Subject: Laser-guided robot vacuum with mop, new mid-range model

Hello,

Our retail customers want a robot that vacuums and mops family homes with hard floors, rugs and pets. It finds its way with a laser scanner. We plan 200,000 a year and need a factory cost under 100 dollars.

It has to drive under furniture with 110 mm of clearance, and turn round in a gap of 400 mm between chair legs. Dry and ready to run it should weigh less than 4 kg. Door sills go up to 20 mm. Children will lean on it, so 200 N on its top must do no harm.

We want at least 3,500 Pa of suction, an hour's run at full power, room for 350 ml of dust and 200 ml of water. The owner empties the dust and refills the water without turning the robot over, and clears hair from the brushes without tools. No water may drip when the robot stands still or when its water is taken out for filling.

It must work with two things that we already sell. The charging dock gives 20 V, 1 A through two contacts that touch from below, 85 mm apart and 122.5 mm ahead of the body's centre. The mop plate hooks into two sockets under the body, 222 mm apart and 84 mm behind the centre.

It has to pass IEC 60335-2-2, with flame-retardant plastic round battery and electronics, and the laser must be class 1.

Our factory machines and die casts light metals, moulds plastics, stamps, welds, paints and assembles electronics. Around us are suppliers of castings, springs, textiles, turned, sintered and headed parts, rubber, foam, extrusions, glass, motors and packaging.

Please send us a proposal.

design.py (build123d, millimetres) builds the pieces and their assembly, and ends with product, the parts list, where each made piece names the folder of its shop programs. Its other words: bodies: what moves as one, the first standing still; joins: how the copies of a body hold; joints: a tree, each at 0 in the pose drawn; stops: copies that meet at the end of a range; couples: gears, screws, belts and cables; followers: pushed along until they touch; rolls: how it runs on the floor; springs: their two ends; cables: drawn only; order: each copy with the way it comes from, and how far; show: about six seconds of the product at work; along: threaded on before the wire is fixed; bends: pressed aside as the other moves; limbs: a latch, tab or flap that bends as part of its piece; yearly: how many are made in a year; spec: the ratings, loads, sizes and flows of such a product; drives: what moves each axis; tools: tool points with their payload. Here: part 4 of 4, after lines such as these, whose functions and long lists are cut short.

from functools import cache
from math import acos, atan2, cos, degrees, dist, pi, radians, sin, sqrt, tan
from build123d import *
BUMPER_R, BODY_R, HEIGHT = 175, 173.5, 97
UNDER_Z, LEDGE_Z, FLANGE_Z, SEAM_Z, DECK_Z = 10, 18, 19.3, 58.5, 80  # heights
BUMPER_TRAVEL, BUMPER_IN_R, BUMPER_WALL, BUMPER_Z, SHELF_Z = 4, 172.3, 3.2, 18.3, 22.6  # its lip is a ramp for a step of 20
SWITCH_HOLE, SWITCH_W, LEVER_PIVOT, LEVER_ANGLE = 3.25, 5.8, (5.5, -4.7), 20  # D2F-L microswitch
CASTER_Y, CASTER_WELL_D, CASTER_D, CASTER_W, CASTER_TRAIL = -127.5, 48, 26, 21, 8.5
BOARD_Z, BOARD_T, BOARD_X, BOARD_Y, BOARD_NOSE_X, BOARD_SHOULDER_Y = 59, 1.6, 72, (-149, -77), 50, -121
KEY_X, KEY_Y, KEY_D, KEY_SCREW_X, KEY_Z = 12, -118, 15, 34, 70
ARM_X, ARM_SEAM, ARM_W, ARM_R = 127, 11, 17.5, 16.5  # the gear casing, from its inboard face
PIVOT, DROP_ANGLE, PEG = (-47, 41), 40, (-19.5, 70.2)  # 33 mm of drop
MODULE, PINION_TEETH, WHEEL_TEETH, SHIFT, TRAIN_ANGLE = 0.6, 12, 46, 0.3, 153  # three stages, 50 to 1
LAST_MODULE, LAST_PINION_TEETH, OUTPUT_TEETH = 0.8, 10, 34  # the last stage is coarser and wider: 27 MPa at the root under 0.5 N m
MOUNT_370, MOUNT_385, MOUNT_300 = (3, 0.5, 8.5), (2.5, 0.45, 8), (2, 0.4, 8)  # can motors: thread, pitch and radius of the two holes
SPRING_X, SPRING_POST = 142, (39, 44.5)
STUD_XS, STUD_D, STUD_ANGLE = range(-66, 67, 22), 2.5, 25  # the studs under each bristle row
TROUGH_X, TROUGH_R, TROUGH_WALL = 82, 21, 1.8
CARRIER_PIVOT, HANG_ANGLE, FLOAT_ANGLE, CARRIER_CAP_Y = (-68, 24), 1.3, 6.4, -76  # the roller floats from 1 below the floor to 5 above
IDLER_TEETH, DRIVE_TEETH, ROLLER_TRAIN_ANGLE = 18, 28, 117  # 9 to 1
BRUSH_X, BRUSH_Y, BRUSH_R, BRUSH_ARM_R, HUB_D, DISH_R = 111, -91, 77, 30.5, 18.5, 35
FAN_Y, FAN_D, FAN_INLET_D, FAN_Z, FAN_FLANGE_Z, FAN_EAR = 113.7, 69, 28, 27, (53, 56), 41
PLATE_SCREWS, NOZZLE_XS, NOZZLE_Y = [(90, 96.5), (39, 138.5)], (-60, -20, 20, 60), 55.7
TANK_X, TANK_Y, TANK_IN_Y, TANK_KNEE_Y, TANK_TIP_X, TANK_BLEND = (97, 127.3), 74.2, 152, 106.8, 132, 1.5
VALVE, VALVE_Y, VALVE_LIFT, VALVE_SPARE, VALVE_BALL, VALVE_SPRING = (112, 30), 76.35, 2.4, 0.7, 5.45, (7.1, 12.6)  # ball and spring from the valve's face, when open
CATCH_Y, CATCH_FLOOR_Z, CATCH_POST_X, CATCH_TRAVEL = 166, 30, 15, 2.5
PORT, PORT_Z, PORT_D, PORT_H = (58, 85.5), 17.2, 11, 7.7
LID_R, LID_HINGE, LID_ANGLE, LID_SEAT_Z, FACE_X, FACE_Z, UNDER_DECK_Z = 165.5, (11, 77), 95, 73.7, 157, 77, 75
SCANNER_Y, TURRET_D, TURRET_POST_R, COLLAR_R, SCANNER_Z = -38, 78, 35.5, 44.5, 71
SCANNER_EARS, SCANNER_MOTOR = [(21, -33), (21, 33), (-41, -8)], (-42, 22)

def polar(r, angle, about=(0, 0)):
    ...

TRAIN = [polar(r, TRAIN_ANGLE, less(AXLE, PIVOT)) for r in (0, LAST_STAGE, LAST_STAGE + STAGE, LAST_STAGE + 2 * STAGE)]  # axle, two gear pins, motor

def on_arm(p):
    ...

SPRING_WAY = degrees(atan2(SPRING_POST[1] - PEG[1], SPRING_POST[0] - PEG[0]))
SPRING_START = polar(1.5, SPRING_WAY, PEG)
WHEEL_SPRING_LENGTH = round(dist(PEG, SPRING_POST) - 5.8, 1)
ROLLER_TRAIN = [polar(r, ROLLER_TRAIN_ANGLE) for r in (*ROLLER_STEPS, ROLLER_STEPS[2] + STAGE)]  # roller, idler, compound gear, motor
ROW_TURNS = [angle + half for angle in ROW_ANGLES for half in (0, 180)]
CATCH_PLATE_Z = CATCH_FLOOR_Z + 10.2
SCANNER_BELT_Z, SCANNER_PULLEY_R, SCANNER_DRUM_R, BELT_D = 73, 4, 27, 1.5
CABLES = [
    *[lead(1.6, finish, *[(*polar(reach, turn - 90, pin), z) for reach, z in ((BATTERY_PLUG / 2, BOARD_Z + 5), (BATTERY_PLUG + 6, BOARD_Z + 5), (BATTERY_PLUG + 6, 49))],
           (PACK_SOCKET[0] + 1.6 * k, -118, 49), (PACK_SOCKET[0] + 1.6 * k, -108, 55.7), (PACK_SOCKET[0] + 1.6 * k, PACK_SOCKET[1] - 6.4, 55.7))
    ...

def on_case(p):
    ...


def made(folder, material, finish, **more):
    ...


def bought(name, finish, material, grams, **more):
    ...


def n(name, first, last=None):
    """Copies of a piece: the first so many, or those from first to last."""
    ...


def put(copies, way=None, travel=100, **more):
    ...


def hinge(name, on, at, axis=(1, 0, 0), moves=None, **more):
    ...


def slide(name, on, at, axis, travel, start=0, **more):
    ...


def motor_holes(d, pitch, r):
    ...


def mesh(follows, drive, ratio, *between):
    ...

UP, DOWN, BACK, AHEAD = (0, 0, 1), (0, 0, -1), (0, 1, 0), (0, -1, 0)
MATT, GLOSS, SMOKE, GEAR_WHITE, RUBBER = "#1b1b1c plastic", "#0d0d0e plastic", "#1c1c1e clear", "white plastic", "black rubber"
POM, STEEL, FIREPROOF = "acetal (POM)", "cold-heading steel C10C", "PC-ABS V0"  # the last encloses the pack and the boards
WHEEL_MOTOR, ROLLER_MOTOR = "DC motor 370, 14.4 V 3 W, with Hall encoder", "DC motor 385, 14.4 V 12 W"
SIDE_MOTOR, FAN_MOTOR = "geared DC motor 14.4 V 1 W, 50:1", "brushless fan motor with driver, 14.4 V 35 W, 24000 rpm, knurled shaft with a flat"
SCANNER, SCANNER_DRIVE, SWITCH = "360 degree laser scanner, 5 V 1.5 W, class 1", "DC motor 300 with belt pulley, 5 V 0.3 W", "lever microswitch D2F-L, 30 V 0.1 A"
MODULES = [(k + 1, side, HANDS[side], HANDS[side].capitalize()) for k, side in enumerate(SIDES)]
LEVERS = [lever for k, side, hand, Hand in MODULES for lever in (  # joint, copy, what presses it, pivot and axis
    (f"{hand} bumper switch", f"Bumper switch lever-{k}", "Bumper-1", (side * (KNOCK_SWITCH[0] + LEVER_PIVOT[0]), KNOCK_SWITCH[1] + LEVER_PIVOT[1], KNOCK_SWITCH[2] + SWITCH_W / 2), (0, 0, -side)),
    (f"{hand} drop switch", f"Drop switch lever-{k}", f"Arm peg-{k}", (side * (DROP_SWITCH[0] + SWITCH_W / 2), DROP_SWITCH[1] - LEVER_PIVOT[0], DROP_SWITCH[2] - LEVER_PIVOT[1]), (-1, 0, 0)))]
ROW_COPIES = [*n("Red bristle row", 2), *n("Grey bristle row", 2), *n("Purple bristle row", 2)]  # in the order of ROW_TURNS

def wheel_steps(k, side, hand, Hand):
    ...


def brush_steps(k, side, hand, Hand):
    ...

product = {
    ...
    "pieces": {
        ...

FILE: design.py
        "Left wheel housing": made("wheel_housing", "ABS", MATT), "Right wheel housing": made("right_wheel_housing", "ABS", MATT),
        "Left wheel arm": made("wheel_arm", POM, MATT), "Right wheel arm": made("right_wheel_arm", POM, MATT),
        "Left gear cover": made("gear_cover", POM, MATT), "Right gear cover": made("right_gear_cover", POM, MATT),
        "Pinion": made("pinion", "PA6", GEAR_WHITE), "Roller pinion": made("roller_pinion", "PA6", GEAR_WHITE),
        "Compound gear": made("compound_gear", POM, GEAR_WHITE), "Second gear": made("second_gear", POM, GEAR_WHITE), "Output gear": made("output_gear", "PA6-GF30", GEAR_WHITE),
        "Arm peg": made("arm_peg", STEEL, "zinc steel"), "Axle": made("axle", STEEL, "zinc steel"), "Wheel": made("wheel", "ABS", MATT), "Tyre": made("tyre", "TPE", "#e6e6e6 rubber"),
        "Wheel spring": made("wheel_spring", "spring steel", "zinc steel"),
        "Roller carrier": made("roller_carrier", "ABS", MATT), "Drive case": made("drive_case", "PA6", MATT), "Drive cover": made("drive_cover", "PA6", MATT),
        "Idle plate": made("idle_plate", "ABS", MATT), "Pivot cap": made("pivot_cap", POM, MATT), "Idler": made("idler", "sintered bronze", "bronze"), "Drive gear": made("drive_gear", POM, GEAR_WHITE),
        "Roller core": made("roller_core", "ABS", "#dfe2e8 plastic"), "Roller plug": made("roller_plug", "ABS", "#dfe2e8 plastic"),
        "Bearing cap": made("bearing_cap", POM, "grey plastic"), "Felt washer": made("felt_washer", "felt", "grey felt"),
        "Roller guard": made("roller_guard", "ABS", MATT), "Guard wire": made("guard_wire", "stainless steel 304", "stainless steel", set=True),
        "Scraper": made("scraper", "ABS", MATT), "Rubber lip": made("rubber_lip", "rubber EPDM", RUBBER), "Soft duct": made("soft_duct", "rubber EPDM", RUBBER),
        "Brush hub": made("brush_hub", POM, MATT), "Brush arms": made("brush_arms", "TPE", MATT),
        "Bin": made("bin", "PC", "clear"), "Bin lid": made("bin_lid", "PC", "clear"), "Bin flap": made("bin_flap", "rubber EPDM", RUBBER),
        "Filter foam": made("filter_foam", "foam", "dark grey foam"), "Exhaust foam": made("exhaust_foam", "foam", "dark grey foam"),
        "Bin gasket": made("bin_gasket", "foam", "black foam"), "Lid gasket": made("lid_gasket", "foam", "black foam"), "Filter gasket": made("filter_gasket", "foam", "black foam"),
        "Fan cover": made("fan_cover", "ABS", MATT), "Impeller": made("impeller", "ABS", "light grey plastic"), "Impeller shroud": made("impeller_shroud", "ABS", "light grey plastic"),
        "Vane ring": made("vane_ring", FIREPROOF, MATT), "Fan seat": made("fan_seat", "rubber EPDM", RUBBER), "Fan deck": made("fan_deck", "ABS", MATT),
        "Tank base": made("tank_base", "PC", SMOKE), "Tank top": made("tank_top", "PC", SMOKE), "Fill plug": made("fill_plug", "silicone", "grey rubber"),
        "Valve body": made("valve_body", "PC", SMOKE), "Valve spring": made("valve_spring", "stainless steel 304", "stainless steel"),
        "Strainer": made("strainer", "PP", "grey plastic"), "Water inlet": made("water_inlet", "ABS", MATT), "Water port": made("water_port", "ABS", MATT),
        "Tank catch": made("tank_catch", POM, "grey plastic"), "Catch spring": made("catch_spring", "stainless steel 304", "stainless steel"), "Pump cradle": made("pump_cradle", "rubber EPDM", RUBBER),
        "Battery": bought("lithium-ion pack 4S2P 18650, 14.4 V 5200 mAh, 10 A, with protection board and thermistor", "blue plastic", "steel", 400),
        "Battery socket": bought("snap-in battery connector, 3 blades, 30 V 10 A", MATT, "PA6", 1.2),
        "Wheel motor": bought(WHEEL_MOTOR, "zinc steel", "steel", 56, threads=motor_holes(*MOUNT_370)), "Wheel motor shaft": bought(WHEEL_MOTOR, "steel", "steel", 2),
        "Roller motor": bought(ROLLER_MOTOR, "zinc steel", "steel", 82, threads=motor_holes(*MOUNT_385)), "Roller motor shaft": bought(ROLLER_MOTOR, "steel", "steel", 1.2),
        "Side drive": bought(SIDE_MOTOR, "grey plastic", "steel", 58), "Side drive shaft": bought(SIDE_MOTOR, GEAR_WHITE, POM, 4),
        "Fan motor": bought(FAN_MOTOR, "green plastic", "steel", 48), "Fan rotor": bought(FAN_MOTOR, "zinc steel", "steel", 28),
        "Scanner base": bought(SCANNER, MATT, "ABS", 75), "Scanner head": bought(SCANNER, GLOSS, "ABS", 65),
        "Scanner motor": bought(SCANNER_DRIVE, "zinc steel", "steel", 22, threads=motor_holes(*MOUNT_300)), "Scanner pulley": bought(SCANNER_DRIVE, MATT, POM, 0.6),
        "Scanner belt": bought("round drive belt, 1.5 thick and 193 long", RUBBER, "rubber NBR", 0.5),  # stretched by 8%
        "Pump": bought("peristaltic water pump 5 V 1 W", GEAR_WHITE, "PP", 25), "Speaker": bought("speaker 28 mm, 8 ohm 1 W", MATT, "steel", 10),
        "Cliff sensor": bought("infrared cliff sensor module 3.3 V", MATT, "ABS", 2), "Infrared sensor": bought("infrared wall and dock sensor module 3.3 V", MATT, "ABS", 2),
        **{name: bought(SWITCH, MATT, "PBT-GF30", 0.5) for name in ("Bumper switch", "Drop switch")},
        **{name: bought(SWITCH, "stainless steel", "stainless spring steel 301", 0.1) for name in ("Bumper switch lever", "Drop switch lever")},
        "Reed switch": bought("cased reed switch, 30 V 0.1 A", MATT, "ABS", 1), "Bin magnet": {"bought": "MAGNET 6x3"},
        "HEPA filter": bought("pleated HEPA filter cassette 90 x 40 x 9", "white paper", "card", 12),
        **{f"{colour} bristle row": bought("nylon bristle strip with studs", finish, "PA6", 4) for colour, finish in (("Red", "#8e1026 plastic"), ("Grey", "#23252e plastic"), ("Purple", "#2c1248 plastic"))},
        "Tuft": bought("nylon bristle tuft", "#8c8c8c plastic", "PA6", 0.3, flexible=True),
        **{name: {"bought": "BEARING 685"} for name in ("Wheel bearing outer", "Wheel bearing inner")},
        **{name: {"bought": "BEARING 683"} for name in ("Roller bearing outer", "Roller bearing inner")},
        **{name: {"bought": f"ISO2338 {size}"} for name, size in (("Gear pin", "2x14"), ("Long gear pin", "2x16"), ("Roller gear pin", "2x12"), ("Idler pin", "4x8"))},  # shut in at both ends
        **{name: bought(f"grooved pin ISO 8745, {size}", "steel", "steel", grams) for name, size, grams in (
            ("Lid pin", "3x16", 0.9), ("Caster pin", "3x30", 1.7), ("Pivot pin", "4x45", 4.4), ("Stub axle", "3x18", 1))},
        "Valve ball": {"bought": "BALL 5", "finish": "stainless steel", "material": "stainless steel 316"}, **{name: {"bought": "ORING 4x2", "material": "rubber EPDM"} for name in ("Valve seal", "Port seal")},
        **{f"{name} screw": {"bought": f"TAPPING {size}", "finish": "blackened steel"} for size, names in (
            ("2x10", ("Switch",)), ("2.2x6.5", ("Key", "Strip", "Cliff", "Infrared", "Spring", "End plate", "Drive cover", "Scraper", "Fan motor")), ("2.2x9.5", ("Cover", "Turret")),
            ("2.6x8", ("Hatch", "Board", "Leaf", "Housing", "Pivot cap", "Side drive", "Deck", "Scanner")), ("2.6x12", ("Fan",)), ("2.9x9.5", ("Shell",))) for name in names},
        **{f"{name} screw": {"bought": f"TAPPING {size}", "finish": "stainless steel", "material": "stainless steel 304"} for name, size in (("Plate", "2.6x8"), ("Strainer", "2.2x6.5"), ("Catch", "2.2x6.5"))},
        **{f"{name} motor screw": {"bought": f"ISO7045 {size}"} for name, size in (("Wheel", "M3x5"), ("Roller", "M2.5x5"), ("Scanner", "M2x5"))},
        "Spring washer": {"bought": "ISO7089 M3"}, "Catch washer": {"bought": "ISO7089 M3"}, "Caster clip": {"bought": "DIN6799 4"},
    },
    "bodies": {
        "frame": ["Chassis-1"],
        **{f"{hand} {body}": copies for k, side, hand, Hand in MODULES for body, copies in (
            ("arm", [f"{Hand} wheel arm-1", f"{Hand} gear cover-1", f"Wheel motor-{k}", f"Arm peg-{k}", f"Wheel bearing outer-{k}",
                     f"Gear pin-{k}", f"Long gear pin-{k}", *n("Wheel motor screw", 2 * k - 1, 2 * k), *n("Cover screw", 3 * k - 2, 3 * k)]),
            ("wheel", [f"Wheel-{k}", f"Tyre-{k}", f"Axle-{k}", f"Output gear-{k}", f"Wheel bearing inner-{k}"]),
            ("second gear", [f"Second gear-{k}"]), ("first gear", [f"Compound gear-{k}"]), ("rotor", [f"Wheel motor shaft-{k}", f"Pinion-{k}"]),
            ("brush", [f"Side drive shaft-{k}", f"Brush hub-{k}", f"Brush arms-{k}", *n("Tuft", 3 * k - 2, 3 * k)]))},
        "carrier": ["Roller carrier-1", "Drive case-1", "Drive cover-1", "Idle plate-1", *n("End plate screw", 4), *n("Drive cover screw", 3), "Roller motor-1", *n("Roller motor screw", 2),
                    "Roller gear pin-1", "Idler pin-1", "Bearing cap-1", "Roller bearing outer-1", "Roller guard-1", *n("Guard wire", 4), "Rubber lip-1", "Scraper-1", *n("Scraper screw", 3)],
        "roller": ["Roller core-1", *n("Roller plug", 2), *ROW_COPIES, *n("Felt washer", 2), "Stub axle-1", "Roller bearing inner-1", "Drive gear-1"],
        "idler": ["Idler-1"], "roller gear": ["Compound gear-3"], "roller rotor": ["Roller motor shaft-1", "Roller pinion-1"],
        "caster": ["Caster fork-1", "Caster stem-1", "Caster clip-1", "Caster pin-1"], "caster roller": ["Caster roller-1"],
        "fan": ["Fan rotor-1", "Impeller-1", "Impeller shroud-1"], "scanner": ["Scanner head-1"], "scanner pulley": ["Scanner pulley-1"],
        "bumper": ["Bumper-1", "Bumper window-1", "Rim strip-1", *n("Strip screw", 6)], "lid": ["Lid-1"],
        "bin": ["Bin-1", "Bin lid-1", "Lid gasket-1", "Bin flap-1", "Bin magnet-1", "HEPA filter-1", "Filter foam-1", "Filter gasket-1"],
        "tank": ["Tank base-1", "Tank top-1", "Fill plug-1", "Valve body-1", "Valve seal-1", "Valve spring-1", "Strainer-1", *n("Strainer screw", 2), *n("Catch washer", 2), *n("Catch screw", 2), "Catch spring-1"],
        "tank catch": ["Tank catch-1"], "valve": ["Valve ball-1"], **{name: [copy] for name, copy, *_ in LEVERS},
    },
    "joins": [
        *[join for k, side, hand, Hand in MODULES for join in (
            *[[copy, f"{Hand} wheel arm-1", "press"] for copy in (f"Gear pin-{k}", f"Long gear pin-{k}", f"Arm peg-{k}", f"Wheel bearing outer-{k}")],
            *[[copy, f"Axle-{k}", "press"] for copy in (f"Wheel-{k}", f"Output gear-{k}", f"Wheel bearing inner-{k}")],
            [f"Tyre-{k}", f"Wheel-{k}", "overmould"], [f"Pinion-{k}", f"Wheel motor shaft-{k}", "press"],
            [f"Pivot pin-{k}", f"{Hand} wheel housing-1", "press"],
            [f"Brush hub-{k}", f"Side drive shaft-{k}", "snap"], *[[f"Brush arms-{k}", copy, "overmould"] for copy in (f"Brush hub-{k}", *n("Tuft", 3 * k - 2, 3 * k))],
            [f"Charging pad-{k}", "Chassis-1", "stake"], [f"Lid pin-{k}", "Top shell-1", "press"], [f"Roller plug-{k}", "Roller core-1", "glue"], [f"Felt washer-{k}", f"Roller plug-{k}", "glue"])],
        *[[row, "Roller core-1", "glue"] for row in ROW_COPIES], *[[wire, "Roller guard-1", "stake"] for wire in n("Guard wire", 4)],
        *[[nozzle, "Rear plate-1", "snap"] for nozzle in n("Nozzle", 4)],
        ["Roller pinion-1", "Roller motor shaft-1", "press"], ["Roller gear pin-1", "Drive case-1", "press"], ["Idler pin-1", "Drive case-1", "press"],
        ["Stub axle-1", "Roller plug-2", "press"], ["Roller bearing inner-1", "Stub axle-1", "press"], ["Roller bearing outer-1", "Bearing cap-1", "press"],
        ["Roller guard-1", "Roller carrier-1", "snap"], ["Battery socket-1", "Chassis-1", "snap"],
        ["Soft duct-1", "Chassis-1", "glue"],  # its sleeve is bonded to the carrier's spigot as well, and rides with it
        ["Caster stem-1", "Caster fork-1", "press"], ["Caster pin-1", "Caster fork-1", "snap"], ["Caster clip-1", "Caster stem-1", "snap"],
        ["Face plate-1", "Top shell-1", "glue"], ["Battery pad-1", "Chassis-1", "glue"], ["Bumper window-1", "Bumper-1", "glue"], ["Speaker-1", "Chassis-1", "glue"], ["Channel cover-1", "Rear plate-1", "weld"],
        ["Bin lid-1", "Bin-1", "snap"], ["Lid gasket-1", "Bin lid-1", "glue"], ["Filter gasket-1", "HEPA filter-1", "glue"], ["Bin flap-1", "Bin-1", "glue"], ["Bin gasket-1", "Chassis-1", "glue"],
        ["Impeller-1", "Fan rotor-1", "press"], ["Impeller shroud-1", "Impeller-1", "weld"], ["Fan cover-1", "Vane ring-1", "weld"],
        ["Tank top-1", "Tank base-1", "weld"], ["Fill plug-1", "Tank top-1", "snap"], ["Valve body-1", "Tank top-1", "glue"], ["Water inlet-1", "Chassis-1", "glue"],
        ["Water port-1", "Chassis-1", "glue"], ["End pad-1", "Battery-1", "glue"], ["Bin magnet-1", "Bin-1", "glue"], ["Reed switch-1", "Chassis-1", "glue"],
        ["Pump cradle-1", "Chassis-1", "press"], ["Pump-1", "Pump cradle-1", "press"],
    ],
    "joints": [
        *[joint for k, side, hand, Hand in MODULES for joint in (
            hinge(f"{hand} arm", "frame", (side * ARM_X, *PIVOT), range=[-DROP_ANGLE, 0], lifted=True),
            *[hinge(f"{hand} {body}", f"{hand} arm", (side * (ARM_X + 5), *on_arm(p))) for body, p in zip(("wheel", "second gear", "first gear", "rotor"), TRAIN)],
            hinge(f"{hand} brush", "frame", (side * BRUSH_X, BRUSH_Y, 20), UP))],
        hinge("carrier", "frame", (0, *CARRIER_PIVOT), range=[-HANG_ANGLE, FLOAT_ANGLE], holds_by="load", lifted=True),
        *[hinge(body, "carrier", (TROUGH_X + 3, *on_case(p))) for body, p in zip(("roller", "idler", "roller gear", "roller rotor"), ROLLER_TRAIN)],
        hinge("caster", "frame", (0, CASTER_Y, 40), UP), hinge("caster roller", "caster", (0, CASTER_Y + CASTER_TRAIL, CASTER_D / 2)),
        hinge("fan", "frame", (0, FAN_Y, 50), UP), hinge("scanner", "frame", (0, SCANNER_Y, SCANNER_BELT_Z), UP),
        hinge("scanner pulley", "frame", (SCANNER_MOTOR[0], SCANNER_MOTOR[1] + SCANNER_Y, 62), UP),
        slide("bumper", "frame", (0, -BUMPER_R, 21), BACK, BUMPER_TRAVEL),  # a knock from the side rocks it, and trips one switch only
        *[hinge(name, "frame", at, axis, range=[0, LEVER_ANGLE]) for name, _, _, at, axis in LEVERS],
        hinge("lid", "frame", (0, *LID_HINGE), range=[0, LID_ANGLE], holds_by="hand"),
        slide("bin", "frame", (0, 50, 45), UP, 70, comes_out=True, after={"lid": LID_ANGLE}, holds_by="hand"),
        slide("tank", "frame", (0, 160, 35), BACK, 110, comes_out=True, after={"tank catch": CATCH_TRAVEL}),
        slide("tank catch", "tank", (0, CATCH_Y, CATCH_PLATE_Z), DOWN, CATCH_TRAVEL),
        slide("valve", "tank", (VALVE[0], VALVE_Y + VALVE_BALL, VALVE[1]), BACK, VALVE_SPARE, -VALVE_LIFT),
    ],

    "stops": [
        *[stop for k, side, hand, Hand in MODULES for stop in (
            {"joint": f"{hand} arm", "at": 0, "between": [f"{Hand} wheel arm-1", "Top shell-1"]},
            {"joint": f"{hand} arm", "at": -DROP_ANGLE, "between": [f"Arm peg-{k}", f"{Hand} wheel housing-1"]})],
        {"joint": "carrier", "at": -HANG_ANGLE, "between": ["Idle plate-1", "Chassis-1"]}, {"joint": "carrier", "at": FLOAT_ANGLE, "between": ["Idle plate-1", "Top shell-1"]},
        *[{"joint": "bumper", "at": at, "between": ["Bumper-1", "Chassis-1"]} for at in (0, BUMPER_TRAVEL)],
        *[{"joint": "lid", "at": at, "between": ["Lid-1", "Top shell-1"]} for at in (0, LID_ANGLE)],
        {"joint": "bin", "at": 0, "between": ["Bin-1", "Chassis-1"]}, {"joint": "tank", "at": 0, "between": ["Tank top-1", "Chassis-1"]},
        {"joint": "tank catch", "at": 0, "between": ["Tank catch-1", "Catch washer-1"]}, {"joint": "tank catch", "at": CATCH_TRAVEL, "between": ["Tank catch-1", "Tank top-1"]},
        {"joint": "valve", "at": -VALVE_LIFT, "between": ["Valve ball-1", "Valve seal-1"]}, {"joint": "valve", "at": VALVE_SPARE, "between": ["Valve ball-1", "Valve body-1"]},
    ],
    "followers": [{"joint": "valve", "between": ["Valve ball-1", "Water inlet-1"], "toward": -1},
                  *[{"joint": name, "between": [copy, presser], "toward": -1} for name, copy, presser, *_ in LEVERS]],
    "couples": [
        *[couple for k, side, hand, Hand in MODULES for couple in (
            mesh(f"{hand} second gear", f"{hand} wheel", -OUTPUT_TEETH / LAST_PINION_TEETH, f"Second gear-{k}", f"Output gear-{k}"),
            mesh(f"{hand} first gear", f"{hand} second gear", -WHEEL_TEETH / PINION_TEETH, f"Compound gear-{k}", f"Second gear-{k}"),
            mesh(f"{hand} rotor", f"{hand} first gear", -WHEEL_TEETH / PINION_TEETH, f"Pinion-{k}", f"Compound gear-{k}"))],
        mesh("idler", "roller", -DRIVE_TEETH / IDLER_TEETH, "Idler-1", "Drive gear-1"),
        mesh("roller gear", "idler", -IDLER_TEETH / PINION_TEETH, "Compound gear-3", "Idler-1"),
        mesh("roller rotor", "roller gear", -WHEEL_TEETH / PINION_TEETH, "Roller pinion-1", "Compound gear-3"),
        {"follows": "scanner pulley", "drive": "scanner", "between": ["Scanner pulley-1", "Scanner head-1"], "belt": "Scanner belt-1"},
    ],
    "drives": [
        *[drive for k, side, hand, Hand in MODULES for drive in (
            {"joint": f"{hand} wheel", "by": [f"Wheel motor-{k}", f"Wheel motor shaft-{k}"], "rated": 0.17, "peak": 0.5, "speed": 480},
            {"joint": f"{hand} brush", "by": [f"Side drive-{k}", f"Side drive shaft-{k}"], "rated": 0.03, "peak": 0.08, "speed": 900})],
        {"joint": "roller", "by": ["Roller motor-1", "Roller motor shaft-1"], "rated": 0.06, "peak": 0.2, "speed": 7200},
        {"joint": "fan", "by": ["Fan motor-1", "Fan rotor-1"], "rated": 0.011, "peak": 0.014, "speed": 144000},
        {"joint": "scanner", "by": ["Scanner motor-1", "Scanner pulley-1"], "rated": 0.003, "peak": 0.01, "speed": 1800},
    ],
    "tools": [{"on": "Bin-1", "at": [0, 50, 45], "payload_kg": 0.2}],
    "rolls": {"along": list(AHEAD), "wheels": [["left wheel", "Tyre-1"], ["right wheel", "Tyre-2"], ["caster roller", "Caster roller-1"]]},
    "limbs": [{"name": name, "of": "Keys-1", "box": [[min(xs), KEY_Y - 9, BOARD_Z], [max(xs), KEY_Y + 9, DECK_Z + 1]], "at": [xs[1], KEY_Y, KEY_Z - 0.6], "axis": [0, -side, 0], "range": [0, 1.3]}
              for name, side in (("power key", 1), ("home key", -1)) for xs in [(side * 2, side * (KEY_SCREW_X - 4.5))]],
    "springs": [
        *[{"copy": f"Wheel spring-{k}", "from": [f"{hand} arm", [side * SPRING_X, *SPRING_START]], "to": ["frame", [side * SPRING_X, *polar(WHEEL_SPRING_LENGTH, SPRING_WAY, SPRING_START)]]} for k, side, hand, Hand in MODULES],
        {"copy": "Catch spring-1", "from": ["tank", [0, CATCH_Y, CATCH_FLOOR_Z]], "to": ["tank catch", [0, CATCH_Y, CATCH_PLATE_Z]]},
        {"copy": "Valve spring-1", "from": ["valve", [VALVE[0], VALVE_Y + VALVE_SPRING[0], VALVE[1]]], "to": ["tank", [VALVE[0], VALVE_Y + VALVE_SPRING[1], VALVE[1]]]},
    ],
    "bends": [
        ["Bumper spring-1", "Bumper-1"], ["Soft duct-1", "Roller carrier-1"],
        *[[tuft, "Purple bristle row-1"] for tuft in ("Tuft-2", "Tuft-6")],
    ],
    # Supply: the 14.4 V pack (10 A) feeds the board through an 8 A fuse and a main MOSFET, which the power key turns on and the controller holds; off, 0.1 mA flows.
    # Charge: the dock's 20 V comes through the pads, a 2 A fuse and a diode to a BQ24650, which by itself gives 1 A up to 16.8 V and watches the pack's thermistor.
    # 14.4 V, 6.8 A with all at their peaks: wheel motors (a DRV8871 each, limited to 0.64 A, which is 0.5 N m), fan (2.4 A, its own driver),
    #   roller motor (2 A) and side brushes (0.3 A each) on low-side MOSFETs with shunts, by which the controller stops a stalled one.
    # 5 V, 1 A, from a step-down converter that pack or dock feeds, so a flat robot starts on its dock: scanner, scanner motor and pump (MOSFETs), speaker amplifier.
    # 3.3 V, 0.4 A, from a regulator: controller, radio, flash, inertial sensor, encoders, four cliff sensors, wall sensor, dock receiver.
    # Bumper switches, drop switches, the bin's reed switch and the keys go to inputs; the power key and the drop switches stop all drives. Each has the lead named after its socket.
    # Two-pole plugs differ by supply: JST ZH (1 A) for the 5 V motors, XH (3 A) for the 14.4 V motors, EH (3 A) for the dock's pads, PH for switches and speaker.
    "cables": CABLES,
    "order": [
        put("Chassis-1"),
        put(["Battery socket-1", *n("Charging pad", 2)], DOWN, 60), put(n("Sensor window", 4), UP), put(n("Cliff sensor", 4), UP), put(n("Cliff screw", 4), UP),
        put("Port seal-1", UP), put("Water port-1", UP), put("Reed switch-1", path=[[0, -3, 0], [0, 0, 60]]),
        {"group": "caster roller", "steps": [put("Caster roller-1"), put("Caster pin-1", (1, 0, 0), 45)]},
        {"group": "caster", "steps": [put("Caster fork-1"), put("Caster stem-1", DOWN, 45), put("@caster roller", DOWN, 30)]},
        put("@caster", DOWN, 50), put("Caster clip-1", AHEAD, 8),
        *[put([f"Side drive-{k}", f"Side drive shaft-{k}"], UP) for k in (1, 2)], put(n("Side drive screw", 4), UP),
        *[step for module in MODULES for step in wheel_steps(*module)],
        {"group": "roller motor", "steps": [put(["Roller motor-1", "Roller motor shaft-1"]), put("Roller pinion-1", (1, 0, 0), 10)]},
        {"group": "roller drive", "steps": [
            put("Drive case-1"), put(["Roller gear pin-1", "Idler pin-1"], (1, 0, 0), 20), put("@roller motor", (-1, 0, 0), 25), put(n("Roller motor screw", 2), (1, 0, 0), 20),
            *[put(copy, (1, 0, 0), 25) for copy in ("Drive gear-1", "Idler-1", "Compound gear-3", "Drive cover-1")], put(n("Drive cover screw", 3), (1, 0, 0), 20)]},
        {"group": "carrier", "steps": [put("Roller carrier-1"), put("@roller drive", (1, 0, 0), 55), put("Idle plate-1", (-1, 0, 0), 20),
                                       put(n("End plate screw", 2), (1, 0, 0), 25), put(n("End plate screw", 3, 4), (-1, 0, 0), 25), put("Soft duct-1", BACK, 15)]},
        put("@carrier", UP), put(n("Pivot cap", 2), UP), put(n("Pivot cap screw", 2), UP),
        {"group": "impeller", "steps": [put("Impeller-1"), put("Impeller shroud-1", DOWN, 15)]},
        {"group": "fan", "steps": [put("Vane ring-1"), put(["Fan motor-1", "Fan rotor-1"], UP, 35), put(n("Fan motor screw", 3), UP, 25), put("@impeller", DOWN, 20),
                                   put("Fan cover-1", DOWN, 35), put("Fan seat-1", UP, 20)]},
        {"group": "fan deck", "steps": [put("Fan deck-1"), put("@fan", DOWN, 50), put(n("Fan screw", 2), DOWN, 45), put("Exhaust foam-1", UP, 20)]},
        put("@fan deck", UP), put(n("Deck screw", 2), UP), put("Bin gasket-1", path=[[0, -6, 0], [0, 0, 70]]),
        put(["Pump cradle-1", "Speaker-1"], UP), put("Pump-1", UP), put("Water inlet-1", UP),
        put("Bumper spring-1", UP), put("Leaf screw-1", UP), *[put([f"Bumper switch-{k}", f"Bumper switch lever-{k}"], UP) for k in (1, 2)], put(n("Switch screw", 2), UP),
        put("Main board-1", UP), put(n("Board screw", 4), UP),
        {"group": "scanner", "steps": [put(["Scanner base-1", "Scanner head-1"]), put(["Scanner motor-1", "Scanner pulley-1"], DOWN, 30), put(n("Scanner motor screw", 2), UP, 30), put("Scanner belt-1", in_place="wound")]},  # the belt is stretched over head and pulley
        {"group": "top", "steps": [
            put("Top shell-1"), put("Lid-1", UP, 30), put("Lid pin-1", (1, 0, 0), 25), put("Lid pin-2", (-1, 0, 0), 25), put("Face plate-1", UP, 10),
            put("Scanner cover-1", UP, 30), put(n("Turret screw", 4), DOWN, 35), put("@scanner", DOWN, 50), put(n("Scanner screw", 3), DOWN, 35),
            put(["Keys-1", *n("Infrared sensor", 2)], DOWN, 35), put([*n("Key screw", 2), *n("Infrared screw", 2)], DOWN, 35)]},
        {"group": "bumper", "steps": [put("Bumper-1"), put("Bumper window-1", BACK, 140)]},
        {"group": "filter", "steps": [put("HEPA filter-1"), put("Filter gasket-1", BACK, 10)]}, {"group": "bin lid", "steps": [put("Bin lid-1"), put("Lid gasket-1", DOWN, 30)]},
        {"group": "bin", "steps": [put("Bin-1"), put(["Bin flap-1", "Bin magnet-1"], path=[[0, 5, 0], [0, 0, 65]]), put("@filter", UP, 65), put("Filter foam-1", UP, 65), put("@bin lid", UP, 30)]},
        {"group": "valve", "steps": [put("Valve body-1"), *[put(copy, AHEAD, 20) for copy in ("Valve spring-1", "Valve ball-1", "Valve seal-1")]]},
        {"group": "tank top", "steps": [put("Tank top-1"), put("@valve", path=[[0, 5, 0], [0, 0, -30]]), put("Fill plug-1", UP, 15),
                                        *[put(copies, UP, 25) for copies in ("Catch spring-1", "Tank catch-1", n("Catch washer", 2), n("Catch screw", 2))]]},
        {"group": "tank", "steps": [put("Tank base-1"), put("Strainer-1", UP, 20), put(n("Strainer screw", 2), UP, 20), put("@tank top", UP, 30)]},
        put("@tank", BACK, 120), put("@bin", UP),
        put("@top", UP), put(n("Shell screw", 8), DOWN, 75),  # its four leads are plugged in while it is held above the open nose
        put("@bumper", path=[[0, 0, 2.8], [0, -180, 0]]), put("Rim strip-1", DOWN, 30), put(n("Strip screw", 6), DOWN, 30),
        {"group": "pack", "steps": [put("Battery-1"), put("End pad-1", (-1, 0, 0), 10)]},
        put("Battery pad-1", DOWN, 60), put("@pack", DOWN, 60), put("Battery hatch-1", path=[[0, 1.7, 0], [0, 0, -30]]), put(n("Hatch screw", 2), DOWN, 30),
        {"group": "rear plate", "steps": [put("Rear plate-1"), put(n("Nozzle", 4), DOWN, 10), put("Channel cover-1", UP, 20)]},
        put("@rear plate", DOWN, 35), put(n("Plate screw", 4), DOWN, 30),
        {"group": "bearing cap", "steps": [put("Bearing cap-1"), put(["Roller bearing outer-1", "Roller bearing inner-1"], (-1, 0, 0), 10)]},
        {"group": "roller", "steps": [
            put("Roller core-1"), *[put(row, (0, *polar(1, turn + STUD_ANGLE)), 25) for row, turn in zip(ROW_COPIES, ROW_TURNS)],
            put("Roller plug-1", (1, 0, 0), 20), put("Roller plug-2", (-1, 0, 0), 20),
            put("Felt washer-1", (1, 0, 0), 10), put(["Stub axle-1", "Felt washer-2"], (-1, 0, 0), 25), put("@bearing cap", (-1, 0, 0), 15)]},
        put("@roller", path=[[-5.8, 0, 0], [0, 0, -60]]),
        {"group": "guard", "steps": [put("Roller guard-1"), put(n("Guard wire", 4), DOWN, 10), put("Rubber lip-1", DOWN, 10), put("Scraper-1", DOWN, 10), put(n("Scraper screw", 3), DOWN, 20)]},
        put("@guard", DOWN, 30),
        *[step for module in MODULES for step in brush_steps(*module)],
    ],
    "show": [
        {"move": {"roll": 200, "left brush": -480, "right brush": 480, "roller": 720, "fan": -720, "scanner": 720}, "seconds": 2.6, "steady": True},
        {"move": {"bumper": BUMPER_TRAVEL, "carrier": FLOAT_ANGLE}, "seconds": 0.3},
        {"move": {"roll": 110, "bumper": 0, "carrier": 0, "caster": 180, "left brush": -720, "right brush": 720, "roller": 1080, "fan": -1080, "scanner": 1080}, "seconds": 1.3, "steady": True},
        {"move": {"lid": LID_ANGLE}, "seconds": 0.8}, {"move": {"bin": 60}, "seconds": 0.7},
    ],
    "spec": {"size": [350, 348.5, HEIGHT], "grams": 3400, "volts": 14.4, "watts": 55, "flows": [
        {"of": "air", "in": [0, -8, 12], "out": [0, 168, 65.5]},
        {"of": "water", "in": [VALVE[0], VALVE_Y + 13, VALVE[1]], "out": [VALVE[0], TANK_Y - 3, VALVE[1]], "open": {"valve": 0}, "shut": {"tank": 10}},
        {"of": "water", "in": [*PORT, PORT_Z + PORT_H - 0.5], "out": [NOZZLE_XS[0], NOZZLE_Y, UNDER_Z + 1]}]},
}
